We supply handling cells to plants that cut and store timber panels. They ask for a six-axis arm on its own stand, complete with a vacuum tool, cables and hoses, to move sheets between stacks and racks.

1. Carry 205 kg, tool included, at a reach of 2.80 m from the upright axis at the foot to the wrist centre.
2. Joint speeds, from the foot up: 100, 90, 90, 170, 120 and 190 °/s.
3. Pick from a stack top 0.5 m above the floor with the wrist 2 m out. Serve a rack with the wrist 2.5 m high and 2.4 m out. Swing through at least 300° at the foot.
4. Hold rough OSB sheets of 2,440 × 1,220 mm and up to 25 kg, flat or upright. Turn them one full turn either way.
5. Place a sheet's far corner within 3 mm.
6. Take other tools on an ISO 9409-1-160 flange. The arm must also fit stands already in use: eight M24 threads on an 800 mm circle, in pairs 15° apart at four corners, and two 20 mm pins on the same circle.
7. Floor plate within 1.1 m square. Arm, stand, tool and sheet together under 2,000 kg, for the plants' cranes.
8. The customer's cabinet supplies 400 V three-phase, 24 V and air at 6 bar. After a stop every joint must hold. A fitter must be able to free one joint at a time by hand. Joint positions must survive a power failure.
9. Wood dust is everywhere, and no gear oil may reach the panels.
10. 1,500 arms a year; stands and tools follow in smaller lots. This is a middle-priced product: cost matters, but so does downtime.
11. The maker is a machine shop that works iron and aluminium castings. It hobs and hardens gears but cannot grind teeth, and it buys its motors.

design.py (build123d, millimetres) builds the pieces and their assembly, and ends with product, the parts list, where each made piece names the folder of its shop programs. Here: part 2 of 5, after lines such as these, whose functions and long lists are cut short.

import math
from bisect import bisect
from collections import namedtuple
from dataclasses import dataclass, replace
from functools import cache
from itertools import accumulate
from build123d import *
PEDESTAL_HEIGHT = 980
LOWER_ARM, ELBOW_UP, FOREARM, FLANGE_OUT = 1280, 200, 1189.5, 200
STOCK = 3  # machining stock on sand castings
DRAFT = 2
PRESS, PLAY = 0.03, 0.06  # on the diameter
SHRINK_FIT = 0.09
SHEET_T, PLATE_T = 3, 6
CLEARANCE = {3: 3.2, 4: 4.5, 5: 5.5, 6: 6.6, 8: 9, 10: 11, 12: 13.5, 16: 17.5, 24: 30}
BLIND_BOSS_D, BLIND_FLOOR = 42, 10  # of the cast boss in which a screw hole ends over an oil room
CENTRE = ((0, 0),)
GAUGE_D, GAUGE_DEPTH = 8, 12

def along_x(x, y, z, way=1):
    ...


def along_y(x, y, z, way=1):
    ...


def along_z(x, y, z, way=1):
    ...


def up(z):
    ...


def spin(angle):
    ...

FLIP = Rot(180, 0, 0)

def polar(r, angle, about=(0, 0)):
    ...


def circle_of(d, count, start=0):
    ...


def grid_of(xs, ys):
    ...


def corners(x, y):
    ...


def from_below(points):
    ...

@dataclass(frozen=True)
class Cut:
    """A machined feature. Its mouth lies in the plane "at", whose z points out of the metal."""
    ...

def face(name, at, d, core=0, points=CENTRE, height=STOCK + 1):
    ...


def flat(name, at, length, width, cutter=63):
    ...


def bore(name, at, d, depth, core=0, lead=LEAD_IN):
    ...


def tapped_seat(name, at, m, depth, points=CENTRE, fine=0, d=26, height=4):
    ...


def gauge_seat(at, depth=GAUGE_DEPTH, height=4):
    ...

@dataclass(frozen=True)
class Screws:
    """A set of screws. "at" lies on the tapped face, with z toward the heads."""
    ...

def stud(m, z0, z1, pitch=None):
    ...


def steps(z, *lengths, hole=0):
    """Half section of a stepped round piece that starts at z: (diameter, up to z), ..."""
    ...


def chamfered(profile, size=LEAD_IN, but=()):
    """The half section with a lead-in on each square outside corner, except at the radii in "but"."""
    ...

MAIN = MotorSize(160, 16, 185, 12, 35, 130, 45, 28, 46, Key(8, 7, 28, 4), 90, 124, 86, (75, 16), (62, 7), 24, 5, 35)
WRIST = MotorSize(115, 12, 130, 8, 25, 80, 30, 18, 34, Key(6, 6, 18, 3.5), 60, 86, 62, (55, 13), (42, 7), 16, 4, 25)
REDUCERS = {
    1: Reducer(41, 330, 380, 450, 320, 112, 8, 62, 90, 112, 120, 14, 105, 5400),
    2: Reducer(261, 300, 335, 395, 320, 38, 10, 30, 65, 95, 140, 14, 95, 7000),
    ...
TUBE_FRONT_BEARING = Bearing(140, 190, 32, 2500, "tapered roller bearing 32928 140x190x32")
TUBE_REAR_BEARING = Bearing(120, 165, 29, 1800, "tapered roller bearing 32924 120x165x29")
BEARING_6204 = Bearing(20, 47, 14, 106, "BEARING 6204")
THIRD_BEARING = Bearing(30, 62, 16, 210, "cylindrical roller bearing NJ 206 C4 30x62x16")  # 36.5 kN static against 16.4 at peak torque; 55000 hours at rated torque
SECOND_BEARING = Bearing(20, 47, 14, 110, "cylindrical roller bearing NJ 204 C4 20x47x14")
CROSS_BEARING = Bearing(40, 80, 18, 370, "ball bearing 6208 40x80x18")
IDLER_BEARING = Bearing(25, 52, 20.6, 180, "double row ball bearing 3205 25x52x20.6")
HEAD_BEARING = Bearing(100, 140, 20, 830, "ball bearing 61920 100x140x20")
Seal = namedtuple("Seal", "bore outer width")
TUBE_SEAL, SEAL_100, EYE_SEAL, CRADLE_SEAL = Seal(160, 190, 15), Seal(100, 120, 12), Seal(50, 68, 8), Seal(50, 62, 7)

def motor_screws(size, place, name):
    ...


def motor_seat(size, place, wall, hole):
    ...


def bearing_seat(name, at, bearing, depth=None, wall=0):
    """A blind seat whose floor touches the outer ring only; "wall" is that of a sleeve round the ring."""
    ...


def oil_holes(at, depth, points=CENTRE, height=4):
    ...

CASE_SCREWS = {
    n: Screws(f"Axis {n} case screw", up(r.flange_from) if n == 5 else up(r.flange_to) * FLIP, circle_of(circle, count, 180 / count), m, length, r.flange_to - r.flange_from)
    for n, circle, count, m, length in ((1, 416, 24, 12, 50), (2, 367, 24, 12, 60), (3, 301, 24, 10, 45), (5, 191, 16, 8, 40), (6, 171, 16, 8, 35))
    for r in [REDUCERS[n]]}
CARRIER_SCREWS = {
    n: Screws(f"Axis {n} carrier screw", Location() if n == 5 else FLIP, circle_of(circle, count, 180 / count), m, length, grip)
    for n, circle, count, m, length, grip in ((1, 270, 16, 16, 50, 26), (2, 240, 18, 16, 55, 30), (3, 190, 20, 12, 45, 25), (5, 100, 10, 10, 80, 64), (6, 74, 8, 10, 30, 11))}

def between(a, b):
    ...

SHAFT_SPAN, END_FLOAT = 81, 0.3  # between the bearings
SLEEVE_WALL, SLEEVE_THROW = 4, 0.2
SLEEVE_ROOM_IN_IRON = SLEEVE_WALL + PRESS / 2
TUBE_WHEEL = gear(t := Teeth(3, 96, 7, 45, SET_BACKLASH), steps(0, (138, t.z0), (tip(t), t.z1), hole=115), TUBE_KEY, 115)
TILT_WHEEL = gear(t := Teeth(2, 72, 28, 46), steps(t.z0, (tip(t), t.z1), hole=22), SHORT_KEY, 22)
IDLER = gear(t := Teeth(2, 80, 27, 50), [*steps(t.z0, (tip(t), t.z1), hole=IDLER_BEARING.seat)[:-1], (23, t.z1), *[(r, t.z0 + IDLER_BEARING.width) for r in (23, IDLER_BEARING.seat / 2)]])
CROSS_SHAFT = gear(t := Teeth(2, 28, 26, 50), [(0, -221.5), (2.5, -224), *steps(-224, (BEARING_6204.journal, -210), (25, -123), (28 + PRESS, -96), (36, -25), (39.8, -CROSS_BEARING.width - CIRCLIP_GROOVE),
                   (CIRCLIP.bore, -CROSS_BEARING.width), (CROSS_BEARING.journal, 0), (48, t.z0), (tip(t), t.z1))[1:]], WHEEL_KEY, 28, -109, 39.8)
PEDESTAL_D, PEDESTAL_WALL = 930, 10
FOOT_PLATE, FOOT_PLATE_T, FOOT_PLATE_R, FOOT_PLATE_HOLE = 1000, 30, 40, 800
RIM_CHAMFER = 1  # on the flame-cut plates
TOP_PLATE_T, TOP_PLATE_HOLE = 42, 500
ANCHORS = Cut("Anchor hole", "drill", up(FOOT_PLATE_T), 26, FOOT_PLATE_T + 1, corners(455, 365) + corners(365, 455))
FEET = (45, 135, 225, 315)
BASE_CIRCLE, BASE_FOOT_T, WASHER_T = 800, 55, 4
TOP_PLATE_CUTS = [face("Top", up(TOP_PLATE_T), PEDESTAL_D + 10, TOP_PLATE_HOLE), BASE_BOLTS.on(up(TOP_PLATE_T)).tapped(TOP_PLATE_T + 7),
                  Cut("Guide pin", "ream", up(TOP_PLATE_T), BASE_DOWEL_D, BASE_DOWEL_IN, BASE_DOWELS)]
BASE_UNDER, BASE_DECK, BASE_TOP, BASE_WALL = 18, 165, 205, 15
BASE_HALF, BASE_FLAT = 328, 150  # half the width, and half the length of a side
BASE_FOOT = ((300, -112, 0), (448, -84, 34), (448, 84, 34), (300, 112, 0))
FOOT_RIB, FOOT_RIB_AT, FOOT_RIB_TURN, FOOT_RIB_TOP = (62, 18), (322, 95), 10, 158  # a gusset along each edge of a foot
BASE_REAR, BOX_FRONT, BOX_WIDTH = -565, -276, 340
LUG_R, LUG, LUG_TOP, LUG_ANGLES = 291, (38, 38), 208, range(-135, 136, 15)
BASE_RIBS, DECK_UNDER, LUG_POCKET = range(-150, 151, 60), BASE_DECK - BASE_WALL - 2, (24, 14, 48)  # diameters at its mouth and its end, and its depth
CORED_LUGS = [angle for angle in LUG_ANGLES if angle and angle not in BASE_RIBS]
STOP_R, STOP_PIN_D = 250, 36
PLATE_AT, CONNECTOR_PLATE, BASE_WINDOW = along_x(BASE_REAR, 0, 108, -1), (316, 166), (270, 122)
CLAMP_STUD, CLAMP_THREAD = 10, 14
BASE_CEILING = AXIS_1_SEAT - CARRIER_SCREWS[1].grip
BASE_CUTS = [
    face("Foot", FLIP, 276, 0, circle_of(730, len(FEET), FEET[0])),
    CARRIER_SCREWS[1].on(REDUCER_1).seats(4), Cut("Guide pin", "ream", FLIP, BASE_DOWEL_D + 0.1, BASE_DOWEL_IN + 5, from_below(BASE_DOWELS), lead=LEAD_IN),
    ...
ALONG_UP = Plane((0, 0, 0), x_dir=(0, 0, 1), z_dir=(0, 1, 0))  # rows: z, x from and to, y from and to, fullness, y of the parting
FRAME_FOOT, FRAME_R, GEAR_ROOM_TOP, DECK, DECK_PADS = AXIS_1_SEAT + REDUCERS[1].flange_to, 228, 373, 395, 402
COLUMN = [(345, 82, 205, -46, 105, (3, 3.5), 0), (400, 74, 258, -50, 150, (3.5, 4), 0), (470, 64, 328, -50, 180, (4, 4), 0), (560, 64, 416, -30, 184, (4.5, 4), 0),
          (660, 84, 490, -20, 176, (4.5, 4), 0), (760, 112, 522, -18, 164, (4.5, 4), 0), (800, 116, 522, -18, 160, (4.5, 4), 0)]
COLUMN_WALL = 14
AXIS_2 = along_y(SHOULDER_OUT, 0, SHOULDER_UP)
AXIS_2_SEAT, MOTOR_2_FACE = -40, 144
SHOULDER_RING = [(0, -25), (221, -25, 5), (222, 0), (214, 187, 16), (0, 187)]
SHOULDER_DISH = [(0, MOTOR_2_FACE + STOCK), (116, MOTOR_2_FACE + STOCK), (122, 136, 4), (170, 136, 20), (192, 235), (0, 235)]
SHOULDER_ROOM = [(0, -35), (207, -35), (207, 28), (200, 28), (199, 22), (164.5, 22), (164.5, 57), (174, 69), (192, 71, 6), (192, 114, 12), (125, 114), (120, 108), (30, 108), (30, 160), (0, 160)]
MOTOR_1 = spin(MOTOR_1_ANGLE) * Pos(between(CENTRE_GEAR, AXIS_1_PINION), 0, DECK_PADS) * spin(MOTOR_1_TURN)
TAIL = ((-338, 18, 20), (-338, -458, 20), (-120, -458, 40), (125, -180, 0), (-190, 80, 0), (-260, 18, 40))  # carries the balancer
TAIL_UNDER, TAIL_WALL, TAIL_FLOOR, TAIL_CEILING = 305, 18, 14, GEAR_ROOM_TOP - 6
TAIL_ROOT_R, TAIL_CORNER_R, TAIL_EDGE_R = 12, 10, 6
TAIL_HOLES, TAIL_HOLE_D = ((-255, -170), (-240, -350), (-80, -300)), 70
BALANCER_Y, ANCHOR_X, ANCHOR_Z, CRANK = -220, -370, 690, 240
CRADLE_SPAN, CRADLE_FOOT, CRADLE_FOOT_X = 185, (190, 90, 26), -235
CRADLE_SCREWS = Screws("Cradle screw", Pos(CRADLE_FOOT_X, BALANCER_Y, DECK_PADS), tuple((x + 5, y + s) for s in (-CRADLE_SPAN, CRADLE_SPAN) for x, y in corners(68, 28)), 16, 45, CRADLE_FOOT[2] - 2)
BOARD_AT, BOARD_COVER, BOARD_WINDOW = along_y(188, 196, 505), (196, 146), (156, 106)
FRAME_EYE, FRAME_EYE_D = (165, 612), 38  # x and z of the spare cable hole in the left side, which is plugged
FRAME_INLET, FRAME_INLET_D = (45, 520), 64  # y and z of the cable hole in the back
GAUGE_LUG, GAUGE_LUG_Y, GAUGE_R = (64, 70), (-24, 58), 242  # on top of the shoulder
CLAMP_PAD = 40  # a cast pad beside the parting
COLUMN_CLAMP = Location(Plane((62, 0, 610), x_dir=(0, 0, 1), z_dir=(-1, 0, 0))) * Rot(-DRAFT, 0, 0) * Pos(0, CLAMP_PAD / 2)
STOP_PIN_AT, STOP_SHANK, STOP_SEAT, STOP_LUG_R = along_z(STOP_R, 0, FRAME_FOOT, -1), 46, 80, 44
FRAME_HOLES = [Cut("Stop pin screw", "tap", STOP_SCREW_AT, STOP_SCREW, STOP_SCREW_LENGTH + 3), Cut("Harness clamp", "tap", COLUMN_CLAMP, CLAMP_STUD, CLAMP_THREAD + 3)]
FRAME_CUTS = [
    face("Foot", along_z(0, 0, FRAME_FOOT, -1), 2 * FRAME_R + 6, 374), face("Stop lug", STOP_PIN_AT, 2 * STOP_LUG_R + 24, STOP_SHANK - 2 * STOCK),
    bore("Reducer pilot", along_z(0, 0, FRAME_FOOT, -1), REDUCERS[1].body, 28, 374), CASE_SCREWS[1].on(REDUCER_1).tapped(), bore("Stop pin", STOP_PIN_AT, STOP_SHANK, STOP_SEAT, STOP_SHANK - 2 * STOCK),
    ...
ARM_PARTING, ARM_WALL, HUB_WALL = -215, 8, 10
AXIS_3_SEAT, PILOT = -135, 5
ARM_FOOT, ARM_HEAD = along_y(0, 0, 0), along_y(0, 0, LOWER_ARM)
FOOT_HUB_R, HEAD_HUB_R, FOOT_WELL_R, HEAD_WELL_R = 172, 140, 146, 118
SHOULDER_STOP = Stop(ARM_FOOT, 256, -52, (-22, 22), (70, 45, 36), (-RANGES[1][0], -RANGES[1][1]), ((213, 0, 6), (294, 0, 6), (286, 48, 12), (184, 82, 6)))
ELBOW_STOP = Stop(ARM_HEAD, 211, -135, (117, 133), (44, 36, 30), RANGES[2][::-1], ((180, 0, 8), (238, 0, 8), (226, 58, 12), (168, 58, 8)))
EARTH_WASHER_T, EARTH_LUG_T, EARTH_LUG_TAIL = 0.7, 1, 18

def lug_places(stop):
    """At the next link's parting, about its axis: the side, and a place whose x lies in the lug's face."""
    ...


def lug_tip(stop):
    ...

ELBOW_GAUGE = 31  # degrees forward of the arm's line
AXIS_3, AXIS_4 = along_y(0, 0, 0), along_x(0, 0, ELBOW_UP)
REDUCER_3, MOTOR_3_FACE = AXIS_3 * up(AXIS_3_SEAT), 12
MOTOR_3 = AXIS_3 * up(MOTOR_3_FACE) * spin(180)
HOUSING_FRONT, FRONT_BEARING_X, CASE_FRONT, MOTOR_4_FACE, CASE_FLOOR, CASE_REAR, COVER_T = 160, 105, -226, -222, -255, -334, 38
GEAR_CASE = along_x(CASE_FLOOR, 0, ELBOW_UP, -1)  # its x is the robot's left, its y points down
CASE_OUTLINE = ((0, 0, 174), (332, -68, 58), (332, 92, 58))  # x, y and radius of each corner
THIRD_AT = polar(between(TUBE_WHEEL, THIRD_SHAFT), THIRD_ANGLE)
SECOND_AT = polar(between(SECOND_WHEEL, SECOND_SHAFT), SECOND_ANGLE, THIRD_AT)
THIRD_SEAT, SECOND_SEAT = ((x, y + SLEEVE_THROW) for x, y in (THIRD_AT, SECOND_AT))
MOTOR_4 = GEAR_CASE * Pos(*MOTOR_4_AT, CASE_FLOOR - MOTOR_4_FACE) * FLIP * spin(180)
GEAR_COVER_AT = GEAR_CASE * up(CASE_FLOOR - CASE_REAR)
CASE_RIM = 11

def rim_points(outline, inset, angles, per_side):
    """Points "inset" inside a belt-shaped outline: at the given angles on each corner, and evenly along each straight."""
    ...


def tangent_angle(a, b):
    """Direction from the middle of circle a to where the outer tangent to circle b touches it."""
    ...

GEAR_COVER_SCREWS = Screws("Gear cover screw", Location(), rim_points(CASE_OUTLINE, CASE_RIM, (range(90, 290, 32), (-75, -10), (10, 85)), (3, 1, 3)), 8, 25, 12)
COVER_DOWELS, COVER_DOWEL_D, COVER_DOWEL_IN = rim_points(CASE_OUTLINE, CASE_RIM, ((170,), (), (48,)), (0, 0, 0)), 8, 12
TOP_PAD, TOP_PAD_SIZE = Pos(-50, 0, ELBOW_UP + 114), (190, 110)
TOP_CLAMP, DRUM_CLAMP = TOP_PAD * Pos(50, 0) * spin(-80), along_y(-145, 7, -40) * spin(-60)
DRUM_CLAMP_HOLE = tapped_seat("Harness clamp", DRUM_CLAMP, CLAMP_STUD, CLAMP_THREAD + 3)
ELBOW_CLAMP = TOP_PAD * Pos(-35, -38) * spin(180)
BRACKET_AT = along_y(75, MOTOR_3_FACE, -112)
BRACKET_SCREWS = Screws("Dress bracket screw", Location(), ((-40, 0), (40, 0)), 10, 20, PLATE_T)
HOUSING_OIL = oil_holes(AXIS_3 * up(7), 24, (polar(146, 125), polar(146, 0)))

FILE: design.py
ARM_HOUSING_CUTS = [
    Cut("Cover face", "rim", GEAR_COVER_AT * up(STOCK + 1), 2 * CASE_RIM, STOCK + 1, size=CASE_OUTLINE), GEAR_COVER_SCREWS.on(GEAR_COVER_AT).tapped(), Cut("Dowel", "ream", GEAR_COVER_AT, COVER_DOWEL_D, COVER_DOWEL_IN, COVER_DOWELS),
    face("Tube boss", GEAR_CASE, 212, 159), bore("Rear bearing seat", GEAR_CASE, TUBE_REAR_BEARING.seat, TUBE_REAR_BEARING.width, 150),
    face("Third shaft boss", GEAR_CASE * Pos(*THIRD_AT), 94), *bearing_seat("Third shaft bearing", GEAR_CASE * Pos(*THIRD_SEAT), THIRD_BEARING, wall=SLEEVE_ROOM_IN_IRON),
    face("Second shaft boss", GEAR_CASE * Pos(*SECOND_AT), 78), *bearing_seat("Second shaft bearing", GEAR_CASE * Pos(*SECOND_SEAT), SECOND_BEARING, wall=SLEEVE_ROOM_IN_IRON),
    face("Front", AXIS_4 * up(HOUSING_FRONT), 228, 184, height=6), bore("Front bearing seat", AXIS_4 * up(HOUSING_FRONT), TUBE_FRONT_BEARING.seat, HOUSING_FRONT - FRONT_BEARING_X, 174),
    flat("Motor pad", MOTOR_4, 132, 132, 20), *motor_seat(WRIST, MOTOR_4, 26, 42),
    face("Reducer seat", REDUCER_3 * up(REDUCERS[3].flange_to) * FLIP, 332, 269), bore("Reducer pilot", REDUCER_3 * up(REDUCERS[3].flange_to) * FLIP, REDUCERS[3].body, 28, 262), CASE_SCREWS[3].on(REDUCER_3).tapped(),
    flat("Motor pad", MOTOR_3, 174, 174, 20), *motor_seat(MAIN, MOTOR_3, 33, 66), flat("Bracket pad", BRACKET_AT, 124, 40, 20), BRACKET_SCREWS.on(BRACKET_AT).tapped(), *HOUSING_OIL,
    flat("Load pad", TOP_PAD, TOP_PAD_SIZE[0] + 8, TOP_PAD_SIZE[1] + 8, 20), Cut("Extra load", "tap", TOP_PAD, 12, 18, corners(75, 38)), Cut("Hose clamp", "tap", TOP_CLAMP, CLAMP_STUD, CLAMP_THREAD + 3),
    *DRUM_CLAMP_HOLE, Cut("Harness clamp", "tap", ELBOW_CLAMP, CLAMP_STUD, CLAMP_THREAD + 3),
    *gauge_seat(AXIS_3 * Pos(*polar(ELBOW_STOP.r, ELBOW_GAUGE - 90), lug_tip(ELBOW_STOP) + 2) * FLIP), *gauge_seat(Pos(HOUSING_FRONT - 18, 0, ELBOW_UP + 113), 10)]
COVER_WALL, COVER_SEAT = 8, SHAFT_SPAN + END_FLOAT - (CASE_FLOOR - CASE_REAR)
GEAR_COVER_OIL = oil_holes(up(COVER_T - 1), 22, ((190, 110), (150, -80)))
COVER_CLAMPS = [Pos(40, 125, COVER_T - 1) * spin(45), Pos(-112, -45, COVER_T - 1) * spin(90)]
GEAR_COVER_CUTS = [flat("Joint face", FLIP * Pos(100, 0), 720, 370), *bearing_seat("Third shaft bearing", Pos(*THIRD_SEAT) * FLIP, THIRD_BEARING, THIRD_BEARING.width + COVER_SEAT, SLEEVE_WALL),
                   *bearing_seat("Second shaft bearing", Pos(*SECOND_SEAT) * FLIP, SECOND_BEARING, SECOND_BEARING.width + COVER_SEAT, SLEEVE_WALL),
                   bore("Seal seat", FLIP, SEAL_100.outer, SEAL_100.width + 2, 104), Cut("Dowel", "ream", FLIP, COVER_DOWEL_D + 0.05, COVER_DOWEL_IN + 1, from_below(COVER_DOWELS)),
                   GEAR_COVER_SCREWS.seats(3), GEAR_COVER_SCREWS.clear(), *GEAR_COVER_OIL, *[cut for at in COVER_CLAMPS for cut in tapped_seat("Harness clamp", at, CLAMP_STUD, CLAMP_THREAD + 3)]]

WRIST_REAR, WRIST_R, WRIST_PILOT = -560, 119, 170
WRIST_SPIGOT = WRIST_PILOT - 3 * PLAY
TUBE_END, TUBE_FACE, TUBE_BORE, TUBE_FLANGE = -358, FOREARM + WRIST_REAR, 80, 20  # the tube is drawn along z
TUBE_THREAD, LOCK_NUT = 110, Seal(110, 145, 19)
WHEEL_BACK = CASE_FLOOR - TUBE_WHEEL.teeth.z1
TUBE_REAR_SEATS = steps(TUBE_END, (SEAL_100.bore, WHEEL_BACK - 22), (TUBE_THREAD, WHEEL_BACK - 2), (107, WHEEL_BACK + 2), (TUBE_WHEEL.key_d + SHRINK_FIT, CASE_FLOOR + 1), (TUBE_REAR_BEARING.journal, -215), hole=TUBE_BORE)[:-1]
TUBE_NECK = [(57, -205), (57, 82)]
TUBE_FRONT_SEATS = steps(95, (TUBE_FRONT_BEARING.journal, FRONT_BEARING_X + TUBE_FRONT_BEARING.width), (TUBE_SEAL.bore, HOUSING_FRONT + 3))[1:-1]
TUBE_STUD, TUBE_COLLAR_R = stud(TUBE_THREAD, WHEEL_BACK - 2, WHEEL_BACK - 22, 2), 108
TUBE_WAIST = [(TUBE_COLLAR_R, 182, 10), (95, 215, 80), (91, 330, 400), (88, TUBE_FACE - 40)]
TUBE_ROOM = [(TUBE_BORE / 2, TUBE_END + 40), (43, -200), (43, 115, 40), (78, 215, 40), (75, TUBE_FACE - 40)]
# These screws go 2.5 d into the wrist body and are drawn to 110 N m, those of the axis 5 reducer 3 d and 35 N m: half of what its threads bear as cast
WRIST_SCREWS = Screws("Wrist screw", along_z(0, 0, TUBE_FACE, -1), circle_of(208, 12, 15), 12, 50, TUBE_FLANGE)
TUBE_CLAMP = along_x(74.6, 0, TUBE_FACE - 34, -1) * spin(-90)  # inside the tube's mouth
WRIST_DOWEL = (polar(104, 0),)
TUBE_KEY_Z, TUBE_KEY_ANGLES = CASE_FLOOR - 21, (0, 180)
CABLE_GUIDE_SCREWS = Screws("Cable guide screw", along_z(0, 0, TUBE_END, -1), circle_of(90, 3), 4, 10, 4)
CABLE_GUIDE = [(38, 0), (50, 0), (49.8, CABLE_GUIDE_SCREWS.grip), (39.6, CABLE_GUIDE_SCREWS.grip), (39.4, 6), (34, 9), (33, 14), (32.4, 40), (29, 40), (29.6, 12), (32, 4)]  # bell mouth in the tube's rear end

# ---------------------------------------------------------------- wrist: origin at the wrist centre

CHEEK, GAP, CHEEK_R, GAP_ROOT, SCOOP_R, WRIST_WALL = 140, 102, 142, -160, 106, 11
WRIST_ROWS = [(x, right, left, -high, high, n, 0) for x, right, left, high, n in (
    (WRIST_REAR - STOCK, -WRIST_R, WRIST_R, WRIST_R, 2), (-530, -120, 123, 120, 2), (-470, -130, 148, 121, 2.4), (-400, -162, 178, 123, 3.2),
    (-320, -192, 196, 127, 4), (-200, -200, 200, 134, 4.5), (-60, -200, 200, 141, 4.5), (CHEEK_R, -200, 200, CHEEK_R, 4.5))]
RIGHT_CHEEK, LEFT_CHEEK = along_y(0, -CHEEK, 0, -1), along_y(0, CHEEK, 0)
IDLER_X = -between(TILT_WHEEL, IDLER)
CROSS_X = IDLER_X - between(IDLER, CROSS_SHAFT)
MOTOR_5_FACE, MOTOR_5_WALL, CROSS_END = -330, 22, 70
MOTOR_5 = along_x(MOTOR_5_FACE, 0, 0, -1)
REDUCER_5 = RIGHT_CHEEK * up(-REDUCERS[5].flange_from)
WRIST_WINDOW, WRIST_WINDOW_X = (84, 70), -385
WRIST_COVER_H, WRIST_COVER_WALL = 62, 6
RIGHT_OUTLINE = ((0, 0, 133), (-282, 0, 104))
LEFT_OUTLINE = ((0, 0, 133), (-385, 0, 72))
RIGHT_COVER_SCREWS = Screws("Wrist gear cover screw", Location(), rim_points(RIGHT_OUTLINE, 10, ((-80, -27, 27, 80), (100, 153, 207, 260)), (2, 2)), 6, 20, 8)
LEFT_COVER_SCREWS = Screws("Wrist cable cover screw", Location(), rim_points(LEFT_OUTLINE, 10, ((-80, -27, 27, 80), (130, 230)), (3, 3)), 6, 20, 8)
RETAINER_D, RETAINER_HOLE = 118, 70
RETAINER_SCREWS = Screws("Retainer screw", Location(), circle_of(100, 4, 45), 6, 16, SHEET_T)
IDLER_STUD = chamfered(steps(-5, (24 - PLAY / 2, 0), (44, IDLER.teeth.z0 - 3), (31, IDLER.teeth.z0), (IDLER_BEARING.journal, 47), hole=CLEARANCE[8]))
IDLER_WASHER = Seal(8.4, 30, 3)
IDLER_SCREW = Screws("Idler screw", RIGHT_CHEEK * Pos(IDLER_X, 0, -6), CENTRE, 8, 70, 6 + IDLER.teeth.z0 + IDLER_BEARING.width + IDLER_WASHER.width)
WRIST_HOLDER = along_y(-520, 124, 0)
CHEEK_CLAMP, WRIST_BACK_WALL = LEFT_CHEEK * Pos(MOTOR_5_FACE + MOTOR_5_WALL / 2, 0), 44
WRIST_BACK = along_x(WRIST_REAR, 0, 0, -1)
WRIST_GAUGE = Cut("Gauge seat", "bore", Pos(0, -GAP - 13, CHEEK_R - 2), GAUGE_D, GAUGE_DEPTH)
WRIST_BODY_CUTS = [
    flat("Left cheek", LEFT_CHEEK * Pos(-175, 0), 800, 300), bore("Head bearing seat", LEFT_CHEEK, HEAD_BEARING.seat, HEAD_BEARING.width, 114),
    bore("Seal seat", LEFT_CHEEK * up(-HEAD_BEARING.width), SEAL_100.outer, CHEEK - GAP - HEAD_BEARING.width + 1, 114, 3), LEFT_COVER_SCREWS.on(LEFT_CHEEK).tapped(),
    *tapped_seat("Hose holder", WRIST_HOLDER, CLAMP_STUD, CLAMP_THREAD + 6, height=8), Cut("Cable clamp", "tap", CHEEK_CLAMP, CLAMP_STUD, CLAMP_THREAD + 3),
    flat("Right cheek", RIGHT_CHEEK * Pos(-175, 0), 800, 300), bore("Reducer pilot", RIGHT_CHEEK, REDUCERS[5].body, CHEEK - GAP + 1, 164), CASE_SCREWS[5].on(REDUCER_5).tapped(),
    bore("Cross shaft bearing", RIGHT_CHEEK * Pos(CROSS_X, 0), CROSS_BEARING.seat, 24, 74),
    *bearing_seat("Cross shaft end", along_y(CROSS_X, CROSS_END - STOCK, 0, -1), BEARING_6204, BEARING_6204.width + STOCK),
    RETAINER_SCREWS.on(RIGHT_CHEEK * Pos(CROSS_X, 0)).tapped(), bore("Idler stud", RIGHT_CHEEK * Pos(IDLER_X, 0), 24, 6), IDLER_SCREW.tapped(), RIGHT_COVER_SCREWS.on(RIGHT_CHEEK).tapped(),
    face("Tube face", WRIST_BACK, 250, 164), bore("Tube pilot", WRIST_BACK, WRIST_PILOT, 8, 164), replace(WRIST_SCREWS, at=WRIST_BACK).tapped(),
    Cut("Dowel", "ream", WRIST_BACK, COVER_DOWEL_D, COVER_DOWEL_IN, WRIST_DOWEL), face("Motor pad", MOTOR_5, 158, 56), *motor_seat(WRIST, MOTOR_5, MOTOR_5_WALL - 3, 62)]
WRIST_OIL = oil_holes(up(WRIST_COVER_H + 3), 20, ((-262, -62), (-262, 62)))
RIGHT_COVER_CUTS = [flat("Joint face", FLIP * Pos(-127, 0), 680, 290), RIGHT_COVER_SCREWS.seats(3), RIGHT_COVER_SCREWS.clear(), *WRIST_OIL]
HOSE_POST_AT, HOSE_POST_H = Pos(-150, 0, 53), 40
HOSE_POST = chamfered(steps(-CLAMP_THREAD, (CLAMP_STUD, -3), (7.6, 0), (48, 10), (30, HOSE_POST_H)))
HOSE_POST_STUD, HOSE_POST_THREAD = stud(CLAMP_STUD, -3, -CLAMP_THREAD), Cut("Hose holder", "tap", up(HOSE_POST_H), CLAMP_STUD, CLAMP_THREAD + 3)
HOSE_POST_HOLE = tapped_seat("Hose post", HOSE_POST_AT, CLAMP_STUD, CLAMP_THREAD + 8, d=50)
LEFT_COVER_CUTS = [flat("Joint face", FLIP * Pos(-162, 0), 750, 290), LEFT_COVER_SCREWS.seats(3), LEFT_COVER_SCREWS.clear(), *HOSE_POST_HOLE]

DISC_T, EAR_INNER, EAR_OUTER, EAR_R, NOSE_R, MOTOR_6_FACE = 30, 62, 92, 80, 98, 74
REDUCER_6 = along_x(FLANGE_OUT - DISC_T, 0, 0, -1)
NOSE = FLANGE_OUT - DISC_T - REDUCERS[6].flange_to
MOTOR_6 = along_x(MOTOR_6_FACE, 0, 0, -1) * spin(90)  # its socket faces the open underside
EAR_SEAT = CHEEK - REDUCERS[5].flange_from
TRUNNION_BORE, TRUNNION_PILOT, CABLE_GROOVE = 56, 95, (24, 20)
HEAD_TRUNNION = chamfered(steps(0, (TRUNNION_PILOT - PLAY, EAR_OUTER - EAR_SEAT + 1), (HEAD_BEARING.journal, CHEEK - EAR_SEAT), (110, CHEEK - EAR_SEAT + 6), hole=TRUNNION_BORE))
TRUNNION_AT = along_y(0, EAR_SEAT, 0)
TRUNNION_SCREWS = Screws("Head trunnion screw", Location(), circle_of(78, 5), 8, 70, CHEEK - EAR_SEAT + 6)
HEAD_ROOM_X = MOTOR_6_FACE + 22
HEAD_OIL = [oil_holes(along_z(HEAD_ROOM_X + 6, 0, way * (NOSE_R - 2), way), 28) for way in (1, -1)]  # one fills or drains, the other vents
HEAD_CUTS = [face("Nose", along_x(NOSE, 0, 0), 210, 144), bore("Reducer pilot", along_x(NOSE, 0, 0), REDUCERS[6].body, 26, 144), CASE_SCREWS[6].on(REDUCER_6).tapped(),
             flat("Motor pad", MOTOR_6, 340, 2 * EAR_INNER - 4), *motor_seat(WRIST, MOTOR_6, 19, 42),
             face("Right ear", along_y(0, -EAR_OUTER, 0, -1), 2 * EAR_R + 24, 50, height=8), bore("Carrier pilot", along_y(0, -EAR_OUTER, 0, -1), REDUCERS[5].carrier, EAR_OUTER - EAR_SEAT, 50), CARRIER_SCREWS[5].on(REDUCER_5).tapped(),
             face("Left ear", along_y(0, EAR_OUTER, 0), 2 * EAR_R + 24, 50, height=8), bore("Trunnion pilot", along_y(0, EAR_OUTER, 0), TRUNNION_PILOT, EAR_OUTER - EAR_SEAT, 50), TRUNNION_SCREWS.on(TRUNNION_AT).tapped(),
             *HEAD_OIL[0], *HEAD_OIL[1], *gauge_seat(Pos(0, -EAR_INNER - 13, EAR_R - 2)), *gauge_seat(Pos(NOSE - 7, 0, NOSE_R - 1))]
# Tool flange to ISO 9409-1-160-11-M12: its face is z = 0
FLANGE_D, FLANGE_CIRCLE, FLANGE_RECESS, FLANGE_DOWEL = 200, 160, 100, 12
TOOL_DISC = chamfered([(0, -DISC_T), (REDUCERS[6].carrier / 2, -DISC_T), (REDUCERS[6].carrier / 2, -DISC_T - 4), (70, -DISC_T - 4), (70, -24), (FLANGE_D / 2, -24), (FLANGE_D / 2, 0),
                       (FLANGE_RECESS / 2, 0), (FLANGE_RECESS / 2, -8), (0, -8)])
FLANGE_HOLES = circle_of(FLANGE_CIRCLE, 12)
TOOL_DISC_CUTS = [Cut("Tool screw", "tap", Location(), 12, 28, FLANGE_HOLES[1:]), Cut("Dowel", "ream", Location(), FLANGE_DOWEL, 14, FLANGE_HOLES[:1]),
                  CARRIER_SCREWS[6].on(up(-DISC_T) * FLIP).seats(11), CARRIER_SCREWS[6].on(up(-DISC_T) * FLIP).clear()]
DISC_GAUGE = Cut("Gauge seat", "bore", along_y(0, FLANGE_D / 2, -12), GAUGE_D, 8)

# ---------------------------------------------------------------- sockets, boards and dress pack

# Sockets on the connector plate: place, size of the hole
POWER_SOCKET, POWER_HOLE, POWER_BACK = Pos(-52, 28), (113, 36), 16  # bulkhead housing of size 24 B, screws at 130 x 32
POWER_SCREWS = Screws("Power socket screw", POWER_SOCKET * up(PLATE_T), corners(65, 16), 4, 10, 5)
SOCKET_THREAD = 25  # M25 x 1.5
ROUND_SOCKETS = {"Signal socket": ((60, 28), SOCKET_THREAD), "Tool socket": ((60, -28), SOCKET_THREAD), "Air inlet": ((-10, -28), SOCKET_THREAD), "Oil drain": ((108, 28), SOCKET_THREAD)}
EARTH_SCREW = Screws("Earth screw", Pos(-95, -28, PLATE_T), CENTRE, 6, 16, EARTH_WASHER_T)
EARTH_LUG = EARTH_SCREW.at * FLIP * up(PLATE_T)
CONNECTOR_PLATE_CUTS = [POWER_SCREWS.tapped(PLATE_T + 2), EARTH_SCREW.tapped()]
BOARD_T = 1.6
MEASURING_BOARD, MEASURING_POSTS, MEASURING_POST = (144, 94), corners(67, 42), 45
CELL_AT = (-52, 0)
CELL_HOLES = tuple(polar(8.5, angle, CELL_AT) for angle in (90, 270))  # of the CR123A holder
BRAKE_BOARD, BRAKE_POSTS, BRAKE_POST = (112, 66), corners(51, 28), 10
# The battery that backs up the brake buttons is screwed to the measuring board, and its plug reaches the brake board
RELEASE_BATTERY, RELEASE_XY = (94, 56, 24), (11, 16)
RELEASE_AT = Pos(*RELEASE_XY, -MEASURING_POST)
RELEASE_SCREWS = Screws("Release battery screw", FLIP, circle_of(80, 2), 3, 6, BOARD_T)
RELEASE_HOLES = tuple((RELEASE_XY[0] + x, -RELEASE_XY[1]) for x, _ in RELEASE_SCREWS.points)
BRAKE_BUTTONS, BUTTON_HOLE, SWITCH_H, BUTTON_GAP = grid_of((-30, 0, 30), (-14, 14)), 12, 5, 0.3
# A button's stem hangs from the thin crown of its cap
BUTTON_CAP = [*steps(SWITCH_H + BUTTON_GAP - BRAKE_POST, (5, SHEET_T + 3))[:-1], (4.8, SHEET_T + 3), (4.8, -2.4), (BUTTON_HOLE / 2 - 0.2, -2.4), (BUTTON_HOLE / 2 + 0.6, -1),
              *steps(0, (BUTTON_HOLE, SHEET_T), (BUTTON_HOLE + 5, SHEET_T + 4), hole=BUTTON_HOLE + 1.2)[:-1], (0, SHEET_T + 4)]
# The buttons lie 6 deep in the finger holes of a guard, so that nothing that leans on the cover opens a brake
BUTTON_GUARD, GUARD_T, FINGER_HOLE = (96, 64), 10, 20
GUARD_SCREWS = Screws("Button guard screw", Location(), circle_of(30, 2), 4, 14, GUARD_T)
BOARD_COVER_CUTS = [Cut("Board post", "tap", up(SHEET_T), 3, 5, MEASURING_POSTS + BRAKE_POSTS), GUARD_SCREWS.on(up(SHEET_T)).tapped()]
Holder = namedtuple("Holder", "bore outer width height foot swivel")
HARNESS_CLAMP, HOSE_HOLDER = Holder(40, 52, 20, 36, 22, 0), Holder(58, 84, 40, 56, 24, 20)
TRUNK_CLAMP, CABLE_CLAMP = Holder(48, 60, 24, 70, 22, 0), Holder(20, 28, 14, 22, 14, 0)
DRESS_BRACKET_W, DRESS_LEG, DRESS_SHELF, DRESS_REACH, DRESS_DROP, BEND_R = 200, -18, 52, 316, 212, 6
DRESS_BRACKET = [(DRESS_LEG, 0), (DRESS_SHELF + PLATE_T, 0, BEND_R + PLATE_T), (DRESS_SHELF + PLATE_T, DRESS_REACH - PLATE_T, BEND_R), (DRESS_DROP, DRESS_REACH - PLATE_T),
                 (DRESS_DROP, DRESS_REACH), (DRESS_SHELF, DRESS_REACH, BEND_R + PLATE_T), (DRESS_SHELF, PLATE_T, BEND_R), (DRESS_LEG, PLATE_T)]
DRESS_HOLES, DRESS_HOLE_D = ((-62, 110), (0, 150), (62, 110)), SOCKET_THREAD
DRESS_CLAMP = along_y(DRESS_HOLES[0][0], DRESS_SHELF + PLATE_T, 215) * spin(90)  # relieves the tool's cable
DRESS_HOSE = 54  # a smooth conduit, without its corrugations
PROTECTOR, HOSE_TIE = Seal(DRESS_HOSE - 6, 78, 44), Seal(23, 27, 9)  # a protector grips in the corrugations, and a tie bites into its hoses

# ---------------------------------------------------------------- vacuum tool: x along the sheet, z out of the flange

SPACER_T, TOOL_PLATE = 35, (320, 200, 25)
TOOL_SPACER = chamfered([(30, -6), ((FLANGE_RECESS - PLAY) / 2, -6), ((FLANGE_RECESS - PLAY) / 2, 0), (FLANGE_D / 2, 0), (FLANGE_D / 2, SPACER_T), (30, SPACER_T)])
TOOL_SCREWS = Screws("Tool screw", Location(), FLANGE_HOLES[1:], 12, 65, SPACER_T + TOOL_PLATE[2] - 13)
TOOL_SPACER_CUTS = [Cut("Tool screw", "drill", TOOL_SCREWS.at * up(SPACER_T), CLEARANCE[12], SPACER_T + 1, TOOL_SCREWS.points),
                    Cut("Dowel", "ream", TOOL_SCREWS.at * up(SPACER_T), FLANGE_DOWEL + 0.05, SPACER_T + 1, FLANGE_HOLES[:1])]
BEAM, BEAM_FROM, BEAM_TO = (160, 80), -170, 1330
BEAM_TOP = SPACER_T + TOOL_PLATE[2]
BEAM_UNDER = BEAM_TOP + BEAM[1]
T_SLOT = [(-4, 1), (-4, -4.5), (-10, -4.5), (-10, -7), (-4.5, -12.5), (4.5, -12.5), (10, -7), (10, -4.5), (4, -4.5), (4, 1)]  # slot 8
T_LIP, T_SLOTS, T_SIDE_SLOTS = 4.5, (-60, -20, 20, 60), (-20, 20)
BEAM_PORTS = corners(T_SLOTS[-1], T_SIDE_SLOTS[-1])
BEAM_SCREW_X, BEAM_DOWEL_IN = (-135, 135), 16
BEAM_SCREWS = Screws("Beam screw", up(BEAM_TOP) * FLIP, grid_of(BEAM_SCREW_X, T_SLOTS), 8, 25, 13.5)
BEAM_DOWELS = grid_of(BEAM_SCREW_X, (0,))  # the tool comes off at the beam screws, and these find its place again
TOOL_PLATE_CUTS = [TOOL_SCREWS.seats(13), replace(TOOL_SCREWS.clear(), depth=13), Cut("Dowel", "ream", TOOL_SCREWS.at * up(BEAM_TOP), FLANGE_DOWEL + 0.05, TOOL_PLATE[2] + 1, FLANGE_HOLES[:1]),
                   Cut("Beam dowel", "ream", up(BEAM_TOP), COVER_DOWEL_D, BEAM_DOWEL_IN, BEAM_DOWELS),
                   BEAM_SCREWS.seats(TOOL_PLATE[2] - BEAM_SCREWS.grip), BEAM_SCREWS.clear()]
CAP_T = 6
BEAM_ENDS = [along_x(BEAM_TO, 0, BEAM_TOP + BEAM[1] / 2), along_x(BEAM_FROM, 0, BEAM_TOP + BEAM[1] / 2, -1)]
BEAM_CAP_SCREWS = Screws("Beam cap screw", Location(), BEAM_PORTS, 8, 20, CAP_T)
BEAM_CUTS = [*[BEAM_CAP_SCREWS.on(at).tapped() for at in BEAM_ENDS], Cut("Dowel", "ream", up(BEAM_TOP) * FLIP, COVER_DOWEL_D + 0.05, 9, BEAM_DOWELS)]
SHEET, SHEET_X = (2440, 1220, 11), 720
# 72 cells at 0.6 bar of vacuum pull with 1950 N, and hold 1170 N by friction against an upright sheet of 200 N
SUCTION_BOX, SUCTION_WALL, FOAM_T, FOAM_SQUEEZED = (420, 200, 74), 5, 20, 14
SUCTION_BOXES = [Pos(SHEET_X + x, 0, BEAM_UNDER) for x in (-270, 270)]
SUCTION_PORTS, PORT_D, FOAM_HOLE = grid_of(range(-180, 181, 45), (-69, -23, 23, 69)), 1.5, 24
SUCTION_ENDS = [along_x(way * SUCTION_BOX[0] / 2, 0, SUCTION_BOX[2] / 2, way) for way in (1, -1)]
SUCTION_CAP_SCREWS = Screws("Suction cap screw", Location(), corners(SUCTION_BOX[1] / 2 - 8, SUCTION_BOX[2] / 2 - 8), 6, 20, CAP_T)
# Two fins of the box's extrusion straddle the beam, and are screwed to its side slots from outside
FIN_T, FIN_H, FIN_PLAY = 6, 32, 0.1
SUCTION_SIDES = [along_y(0, way * BEAM[0] / 2, T_SIDE_SLOTS[-1] - BEAM[1] / 2, way) for way in (1, -1)]
SUCTION_SCREWS = Screws("Suction box screw", Location(), circle_of(360, 2), 8, 18, FIN_PLAY + FIN_T)
SUCTION_BOX_CUTS = [Cut("Suction port", "drill", up(SUCTION_BOX[2]), PORT_D, SUCTION_WALL + 1, SUCTION_PORTS)]
VACUUM_PORT = Cut("Vacuum port", "tap", along_y(150, SUCTION_BOX[1] / 2, SUCTION_BOX[2] / 2), 16, SUCTION_WALL + 3, fine=1.5)
SUCTION_END_CUTS = [VACUUM_PORT, *[SUCTION_CAP_SCREWS.on(at).tapped() for at in SUCTION_ENDS], *[SUCTION_SCREWS.on(at).clear() for at in SUCTION_SIDES]]
RACK, RACK_T = ((170, -40, 10), (900, -40, 10), (900, -280, 20), (560, -280, 20), (560, -120, 20), (270, -120, 20), (270, -235, 20), (170, -235, 20)), 5
RACK_SCREWS = Screws("Rack screw", up(BEAM_TOP) * FLIP, tuple((x, -T_SLOTS[-1]) for x in (200, 420, 640, 870)), 8, 16, RACK_T)
ON_BEAM, ON_RACK = up(BEAM_TOP) * FLIP, up(BEAM_TOP - RACK_T) * FLIP
# The conduit ends in a third holder beside the flange. That stands on a block, whose tongue lies in a slot of the beam
HOLDER_BLOCK, HOLDER_BLOCK_AT, TONGUE = (30, 104, 22), ON_BEAM * Pos(200, T_SLOTS[2]), (7.8, 3)
HOLDER_BLOCK_SCREWS = replace(BEAM_SCREWS, name="Holder block screw", at=Location(), points=circle_of(T_SLOTS[3] - T_SLOTS[1], 2, 90))
HOLDER_BLOCK_CUTS = [HOLDER_BLOCK_SCREWS.seats(HOLDER_BLOCK[2] - HOLDER_BLOCK_SCREWS.grip), HOLDER_BLOCK_SCREWS.clear(), Cut("Hose holder", "tap", up(HOLDER_BLOCK[2]), CLAMP_STUD, CLAMP_THREAD + 3),
                     *[flat("Underside", FLIP * Pos(0, side * (TONGUE[0] + 62) / 2), 56, 62, 20) for side in (1, -1)]]
# Bought units on the tool: places, body
Unit = namedtuple("Unit", "places size screws")
FOOT_T = 5
UNITS = {name: Unit(places, size, Screws(name + " screw", Location(), points, m, length, FOOT_T)) for name, places, size, points, m, length in (
    ("Ejector", [ON_BEAM * Pos(1095, y) for y in (-40, 40)], (280, 62, 58), ((-152, -20), (152, 20)), 8, 16),
    ("Junction box", [ON_BEAM * Pos(700, 20)], (240, 110, 76), ((-132, 0), (132, 0)), 8, 16),
    ("Fieldbus module", [ON_BEAM * Pos(380, 20)], (280, 90, 44), ((-152, 0), (152, 0)), 8, 16),
    ("Valve terminal", [ON_RACK * Pos(730, -195)], (260, 150, 76), corners(142, 55), 5, 10),
    ("Air filter", [ON_RACK * Pos(220, -165) * spin(90)], (86, 86, 130), ((-53, 0), (53, 0)), 5, 10))}
HOSE_GLAND, GLAND_D, GLAND_BORE = along_x(-145, -28, 52, -1), 40, 28  # on the junction box, for the conduit's three lines
RACK_CUTS = [UNITS[name].screws.on(ON_BEAM.inverse() * UNITS[name].places[0]).tapped() for name in ("Valve terminal", "Air filter")]


# ---------------------------------------------------------------- shapes that several pieces share

def outline(points):
    """A polygon; a third number rounds that corner."""
    if sum(a[0] * b[1] - a[1] * b[0] for a, b in zip(points, [*points[1:], points[0]])) < 0:
        points = points[::-1]
    with BuildSketch() as sketch:
        with BuildLine():
            Polyline(*[p[:2] for p in points], close=True)
        make_face()
        for p in points:
            if len(p) > 2 and p[2]:
                fillet(sketch.vertices().sort_by_distance((*p[:2], 0))[0], p[2])
    return sketch.face()


def oblong(length, width, r):
    return outline([(x, y, r) for x, y in corners(length / 2, width / 2)])


def disc(r):
    return Face(Wire.make_circle(r))


def belt(circles, inset=0):
    """The outline that a belt takes round circles (x, y, radius), which are listed anticlockwise."""
    turns = [tangent_angle(a, b) for a, b in zip(circles, circles[1:] + circles[:1])]
    with BuildSketch() as sketch:
        with BuildLine():
            for a, b, arrive, leave in zip(circles, circles[1:] + circles[:1], turns[-1:] + turns, turns):
                CenterArc(a[:2], a[2] - inset, arrive, (leave - arrive) % 360)
                Line(polar(a[2] - inset, leave, a), polar(b[2] - inset, leave, b))
        make_face()
    return sketch.face()


def boss(shape, at, height, lean=DRAFT, edge=0):
    """The flat shape drawn along z of "at", up or down, with draft and a rounded far edge."""
    with BuildPart() as part:
        extrude(shape, abs(height), dir=(0, 0, 1))
        if lean:
            draft(part.faces().sort_by(Axis.Z)[1:-1], Plane.XY, lean)
        if edge:
            fillet(part.faces().sort_by(Axis.Z)[-1].edges(), edge)
    return at * (part.solid() if height > 0 else part.solid().mirror(Plane.XY))


def revolved(profile, at=Location()):
    """A half section (r, z) turned about z of "at"."""
    with BuildPart() as part:
        revolve(Plane.XZ * outline(profile), Axis.Z)
    return at * part.solid()


def rod(d, at, z0, z1):
    return at * up(z0) * Solid.make_cylinder(d / 2, z1 - z0)


def block(x0, x1, y0, y1, z0, z1):
    return Pos(x0, y0, z0) * Solid.make_box(x1 - x0, y1 - y0, z1 - z0)


def cutter(cut):
    """The room that one machined feature takes away."""
    r = cut.d / 2
    if cut.kind == "slot":
        return boss(belt(tuple((way * (cut.size[0] / 2 - r), 0, r) for way in (1, -1))), up(-cut.depth), cut.depth + 1, 0)
    if cut.kind == "flat":
        return boss(oblong(*cut.size, r), up(-cut.depth), cut.depth, 0)
    if cut.kind == "rim":
        return boss(belt(cut.size, -1), up(-cut.depth), cut.depth, 0)
    if cut.kind == "spigot":
        return revolved([(r - cut.lead, 0), (cut.core / 2, 0), (cut.core / 2, -cut.depth), (r, -cut.depth), (r, -cut.lead)])
    mouth = [(r + cut.lead, 0), (r, -cut.lead)] if cut.lead else [(r, 0)]
    floor = [(r - cut.pitch / 2, -cut.depth), (r - cut.pitch / 2, -cut.drilled), (0, -cut.drilled)] if cut.kind == "tap" else [(0, -cut.depth)]
    if cut.kind == "ream":
        floor = [(r - 0.15, -cut.depth), (r - 0.15, -cut.depth - 1), (0, -cut.depth - 1)]
    return revolved([(0, 0), *mouth, (r, -cut.depth), *floor])


def machine(*cuts):
    """Takes the features out of the piece that is being built."""
    if cuts:
        add([place * room for cut in cuts for room in [cutter(cut)] for place in cut.places()], mode=Mode.SUBTRACT)


def turned_piece(profile, *cuts):
    with BuildPart() as part:
        with BuildSketch(Plane.XZ):
            add(outline(profile))
        revolve(axis=Axis.Z)
        machine(*cuts)
    return part.part

def section(x, y0, y1, z0, z1, n, mid, slope):
    """The outline across X at x: y0 to y1 wide at height mid, z0 to z1 high, of fullness n above and below. Both halves lean in from mid by the draft."""
    y, half, edges = (y0 + y1) / 2, (y1 - y0) / 2, []
    for high, power in zip((z1 - mid, z0 - mid), n):
        lean = min(slope * abs(high), 0.6 * half)
        turns = [k * math.pi / 400 for k in range(401)]
        rise = [abs(math.sin(t)) ** (2 / power) if 0 < k < 400 else 0 for k, t in enumerate(turns)]
        fine = [Vector(x, y + (half - lean * r) * math.copysign(abs(math.cos(t)) ** (2 / power), math.cos(t)), mid + high * r) for t, r in zip(turns, rise)]
        run = [0, *accumulate((b - a).length for a, b in zip(fine, fine[1:]))]
        spots = [(bisect(run, s := run[-1] * k / 12) - 1, s) for k in range(1, 12)]
        points = [fine[0], *(fine[i] + (fine[i + 1] - fine[i]) * ((s - run[i]) / (run[i + 1] - run[i])) for i, s in spots), fine[-1]]
        ways = [Vector(0, -lean, way * high).normalized() * (run[-1] / 12) for way in (1, -1)]
        edges.append(Edge.make_spline(points, ways, parameters=list(range(13)), scale=False))
    return Wire(edges)


def barrel_end(row, depth, about):
    """Rows that close an end over depth, as a barrel about "y" or "z"."""
    x, y0, y1, z0, z1, n, mid = row
    y, rows = (y0 + y1) / 2, []
    for f in (0.12, 0.2, 0.3, 0.4, 0.5, 0.6, 0.7, 0.8, 0.87, 0.93, 0.97, 0.99, 1):
        fy, fz = (1, f) if about == "y" else (f, 1 - (1 - f) ** 4 * 1.3)
        rows.append((x + depth * (1 - math.sqrt(1 - f * f)), y + (y0 - y) * fy, y + (y1 - y) * fy, mid + (z0 - mid) * fz, mid + (z1 - mid) * fz, n, mid))
    return rows


def even(rows):
    """Rows at even steps, on curves that pass through the given ones and never overshoot them."""
    plain = [(*r[:5], *(r[5] if isinstance(r[5], tuple) else (r[5], r[5])), r[6]) for r in rows]
    gaps = [math.hypot(b[0] - a[0], max(abs(v - u) for u, v in zip(a[1:5], b[1:5]))) for a, b in zip(plain, plain[1:])]
    rates = [[(v - u) / h for u, v in zip(a, b)] for a, b, h in zip(plain, plain[1:], gaps)]
    slopes = [rates[0], *([2 * p * q / (p + q) if p * q > 0 else 0 for p, q in zip(a, b)] for a, b in zip(rates, rates[1:])), rates[-1]]
    out, count = [], min(max(round(sum(gaps) / 25), 16), 56)
    for i in range(count):
        s, k = i * sum(gaps) / (count - 1), 0
        while k < len(gaps) - 1 and s > gaps[k]:
            s, k = s - gaps[k], k + 1
        t, h = s / gaps[k], gaps[k]
        r = [(1 + 2 * t) * (1 - t) ** 2 * a + t * (1 - t) ** 2 * h * p + t * t * (3 - 2 * t) * b + t * t * (t - 1) * h * q for a, b, p, q in zip(plain[k], plain[k + 1], slopes[k], slopes[k + 1])]
        out.append((*r[:5], (r[5], r[6]), r[7]))
    return out


def lofted(rows, wall=0, start=None, end=None, at=Plane.XY):
    """A smooth solid along X of "at" through rows (x, y0, y1, z0, z1, fullness, parting); with a wall, the room inside it."""
    def neighbours(line):
        return [(line[max(k - 1, 0)], line[min(k + 1, len(line) - 1)]) for k in range(len(line))]

    rows = [(r[0], *(r[i] + wall * math.hypot(1, (b[i] - a[i]) / (b[0] - a[0])) * (1 if i % 2 else -1) for i in range(1, 5)), *r[5:]) for r, (a, b) in zip(rows, neighbours(rows))]
    first = barrel_end(rows[0], *start) if start else rows[:1]
    last = barrel_end(rows[-1], -end[0], end[1])[::-1] if end else rows[-1:]
    rows = even(first + rows[1:-1] + last)
    steep = [min(math.hypot(1, max(abs(b[1] - a[1]), abs(b[2] - a[2])) / (b[0] - a[0])), 4) for a, b in neighbours(rows)]
    return Solid.make_loft([at * section(*r, math.tan(math.radians(DRAFT)) * s) for r, s in zip(rows, steep)])


# ---------------------------------------------------------------- pedestal

def make_pedestal_foot():
    with BuildPart() as part:
        with BuildSketch():
            RectangleRounded(FOOT_PLATE, FOOT_PLATE, FOOT_PLATE_R)
            Circle(FOOT_PLATE_HOLE / 2, mode=Mode.SUBTRACT)
        extrude(amount=FOOT_PLATE_T)
        chamfer(part.faces().sort_by(Axis.Z)[-1].outer_wire().edges(), RIM_CHAMFER)
        machine(ANCHORS)
    return part.part


def make_pedestal_shell():
    with BuildPart() as part:
        with BuildSketch():
            Circle(PEDESTAL_D / 2)
            Circle(PEDESTAL_D / 2 - PEDESTAL_WALL, mode=Mode.SUBTRACT)
        extrude(amount=PEDESTAL_HEIGHT - FOOT_PLATE_T - TOP_PLATE_T)
    return part.part


def make_pedestal_top():
    with BuildPart() as part:
        with BuildSketch():
            Circle(PEDESTAL_D / 2)
            Circle(TOP_PLATE_HOLE / 2, mode=Mode.SUBTRACT)
        extrude(amount=TOP_PLATE_T)
        chamfer(part.faces().sort_by(Axis.Z)[-1].outer_wire().edges(), RIM_CHAMFER)
        machine(*TOP_PLATE_CUTS[1:])
    return part.part


# ---------------------------------------------------------------- castings: each is its skin as cast, less its cored room, less what is machined

def casting(skin, room, cuts):
    with BuildPart() as part:
        add(skin)
        add(room, mode=Mode.SUBTRACT)
        machine(*cuts)
    return part.part


def blind_bosses(*cuts):
    """The bosses that keep tapped holes shut against the room behind them."""
    return [boss(disc(BLIND_BOSS_D / 2), place, -cut.drilled - BLIND_FLOOR, edge=4) for cut in cuts for place in cut.places()]


def clamp_pad(at, side):
    """The pad under a clamp on a casting's back; the parting lies half its width away."""
    parting = at * Pos(0, -side * CLAMP_PAD / 2) * Rot(side * DRAFT, 0, 0)
    return boss(oblong(CLAMP_PAD, CLAMP_PAD, 6), parting * along_y(0, 0, -CLAMP_PAD / 2, side), CLAMP_PAD, edge=4)


def stop_lugs(stop, axis, root):
    """The two lugs that reach across the joint to the lower arm's dampers."""
    return [boss(outline([(x, side * y, r) for x, y, r in stop.lug]), axis * place, height, edge=2) for side, place in lug_places(stop) for height in (lug_tip(stop), root)]


def foot_rib():
    length, width = FOOT_RIB
    with BuildPart() as part:
        loft([Pos(length / 2, 0, BASE_FOOT_T - 10) * oblong(length, width, 4), Pos(6, 0, FOOT_RIB_TOP) * oblong(10, width - 8, 4)], ruled=True)
    return part.solid()


def base_plan(inset):
    half, side = BASE_HALF - inset, BASE_FLAT - 0.4 * inset
    return outline([(*tuple((spin(a) * Pos(half, y)).position)[:2], 70 - inset) for a in (0, 90, 180, 270) for y in (-side, side)])


@cache
def base_skin():
    box_length = BOX_FRONT - BASE_REAR + 30
    with BuildPart() as part:
        add(boss(base_plan(0), up(BASE_UNDER), BASE_DECK - BASE_UNDER, edge=10))
        add(boss(oblong(box_length, BOX_WIDTH, 24), Pos(BOX_FRONT - box_length / 2, 0, BASE_UNDER), BASE_TOP - BASE_UNDER - 4, edge=14))
        split(bisect_by=Plane.YZ.offset(BASE_REAR - STOCK))
        with PolarLocations(0, len(FEET), FEET[0]):
            add(boss(outline(BASE_FOOT), up(BASE_UNDER), BASE_FOOT_T + 2 - BASE_UNDER, 4, 6))
            add(boss(outline(BASE_FOOT), up(BASE_UNDER), -BASE_UNDER - STOCK, 4))
            add([Pos(FOOT_RIB_AT[0], side * FOOT_RIB_AT[1]) * spin(-side * FOOT_RIB_TURN) * foot_rib() for side in (1, -1)])
        add(revolved([(0, 150), (215, 150), (184, BASE_TOP + STOCK), (0, BASE_TOP + STOCK)]))
        # The block at the back is the fixed stop; the ring of lugs, for stops that narrow the range, is left undrilled
        add([boss(oblong(*LUG, 10), spin(a) * Pos(LUG_R, 0, BASE_DECK - 5), LUG_TOP - BASE_DECK + 5, 5, 4) for a in LUG_ANGLES])
        add(boss(oblong(80, STOP_PIN_D + 4, 8), Pos(-STOP_R - 15, 0, BASE_DECK - 5), 38, edge=3))
    return part.part


@cache
def base_room():
    ceiling, (mouth, end, depth) = BASE_CEILING - 2, LUG_POCKET
    with BuildPart() as part:
        add(boss(base_plan(BASE_WALL), up(-10), DECK_UNDER + 10, edge=12))
        with Locations(*[(*polar(LUG_R, angle), DECK_UNDER) for angle in CORED_LUGS]):
            add(revolved([(0, -5), (mouth / 2, -5), (end / 2, depth, 4), (0, depth)]))
        with PolarLocations(0, len(BASE_RIBS), BASE_RIBS[0]):  # ribs
            add(boss(outline([(165, 150), (345, 40), (345, 150)]), along_y(0, 7, 0, -1), 14, 0), mode=Mode.SUBTRACT)
        add(revolved([(0, 140), (178, 140), (156, ceiling, 6), (52, ceiling), (52, BASE_TOP + 15), (0, BASE_TOP + 15)]))
        add(boss(oblong(BOX_WIDTH - 36, 152, 14), PLATE_AT * up(-272), 250, 0))
        add(boss(oblong(*BASE_WINDOW, 14), PLATE_AT * up(-30), 45, 0))
    return part.part


def make_base():
    return casting(base_skin(), base_room(), BASE_CUTS)


@cache
def frame_skin():
    with BuildPart() as part:
        add(lofted(COLUMN, at=ALONG_UP))
        add(revolved(SHOULDER_RING, AXIS_2))
        add(revolved([(0, FRAME_FOOT - STOCK), (FRAME_R, FRAME_FOOT - STOCK), (FRAME_R, DECK, 18), (0, DECK)]))
        add(boss(belt(((0, 0, STOP_LUG_R), (60, 0, STOP_LUG_R + 4))), Pos(STOP_R, 0, FRAME_FOOT - STOCK) * spin(180), 160, 0, 12))
        add(boss(outline(TAIL), up(TAIL_UNDER), DECK - 2 - TAIL_UNDER, 0, 8))
        fillet(part.edges(Select.NEW).group_by(Axis.Z)[0], TAIL_ROOT_R)
        add([boss(oblong(CRADLE_FOOT[0] + 4, CRADLE_FOOT[1] + 4, 12), Pos(CRADLE_FOOT_X, BALANCER_Y + s, DECK - 20), DECK_PADS + STOCK - DECK + 20, 0) for s in (-CRADLE_SPAN, CRADLE_SPAN)])
        add(boss(oblong(MAIN.side + 6, MAIN.side + 6, 18), MOTOR_1 * up(STOCK) * FLIP, 48, 0, 10))
        add(boss(oblong(BOARD_COVER[0] + 12, BOARD_COVER[1] + 12, 20), BOARD_AT * up(-120), 120 + STOCK))
        add(stop_lugs(SHOULDER_STOP, AXIS_2, 70))
        add([boss(oblong(*GAUGE_LUG, 12), AXIS_2 * spin(-90) * Pos(GAUGE_R - 10, 0), y, edge=5) for y in GAUGE_LUG_Y])
        add(clamp_pad(COLUMN_CLAMP, 1))
        add(revolved(SHOULDER_DISH, AXIS_2), mode=Mode.SUBTRACT)
    return part.part


@cache
def frame_room():
    with BuildPart() as part:
        add(lofted(COLUMN[1:-1], COLUMN_WALL, at=ALONG_UP))
        add(rod(424, AXIS_2, -100, 200), mode=Mode.SUBTRACT)
        add(boss(oblong(*BOARD_WINDOW, 10), BOARD_AT * up(-95), 110, 0))
        add(rod(FRAME_EYE_D, along_y(FRAME_EYE[0], 0, FRAME_EYE[1]), 90, 210))
        add(rod(FRAME_INLET_D, along_x(0, *FRAME_INLET), 40, 110))
        add(revolved(SHOULDER_ROOM, AXIS_2))
        add(revolved([(0, FRAME_FOOT - 15), (187, FRAME_FOOT - 15), (187, FRAME_FOOT + 32), (200, FRAME_FOOT + 45, 10), (200, GEAR_ROOM_TOP, 12), (54, GEAR_ROOM_TOP), (54, DECK + 20), (0, DECK + 20)]))
        add(blind_bosses(CRADLE_SCREWS.tapped(), motor_screws(MAIN, MOTOR_1, "Motor screw").tapped()), mode=Mode.SUBTRACT)
        add(rod(60, MOTOR_1, -40, 15))
        add(rod(STOP_SHANK - 2 * STOCK, STOP_PIN_AT, -STOP_SEAT - STOCK, 15))
        add(tail_pocket())
    return part.part


def tail_pocket():
    with BuildPart() as part:
        with BuildSketch(Plane.XY.offset(TAIL_UNDER + TAIL_FLOOR)) as plan:
            add(outline([corner[:2] for corner in TAIL]))
            offset(amount=-TAIL_WALL)
            Circle(FRAME_R - 10, mode=Mode.SUBTRACT)
            fillet(plan.vertices(), TAIL_CORNER_R)
        extrude(amount=TAIL_CEILING - TAIL_UNDER - TAIL_FLOOR)
        fillet(part.faces().filter_by(Plane.XY).edges(), TAIL_EDGE_R)
        add([rod(TAIL_HOLE_D, Pos(*point, TAIL_UNDER), -15, TAIL_FLOOR + 1) for point in TAIL_HOLES])
    return part.part


def make_frame():
    return casting(frame_skin(), frame_room(), FRAME_CUTS + FRAME_HOLES)


def well(r, floor, grow=0):
    """Half section of the recess in which a hub's screws lie."""
    return [(0, -420), (r + grow + 14, -420), (r + grow, floor + grow, 8), (0, floor + grow)]


ARM_WELLS = ((ARM_FOOT, FOOT_WELL_R, AXIS_2_SEAT - CARRIER_SCREWS[2].grip - 2), (ARM_HEAD, HEAD_WELL_R, AXIS_3_SEAT - CARRIER_SCREWS[3].grip - 2))


def abutment(stop):
    half, top = (stop.flanks[1] - stop.flanks[0]) / 2, stop.y + stop.size[1] / 2
    near, far = (stop.r + way * (stop.size[0] / 2 + 4) for way in (-1, 1))
    plan = outline([polar(near, -half), polar(far, -half), (far + 8, 0, 30), polar(far, half), polar(near, half)])
    return boss(plan, stop.at * spin(stop.flanks[0] + half - 90) * up(ARM_PARTING), top - ARM_PARTING, edge=3)
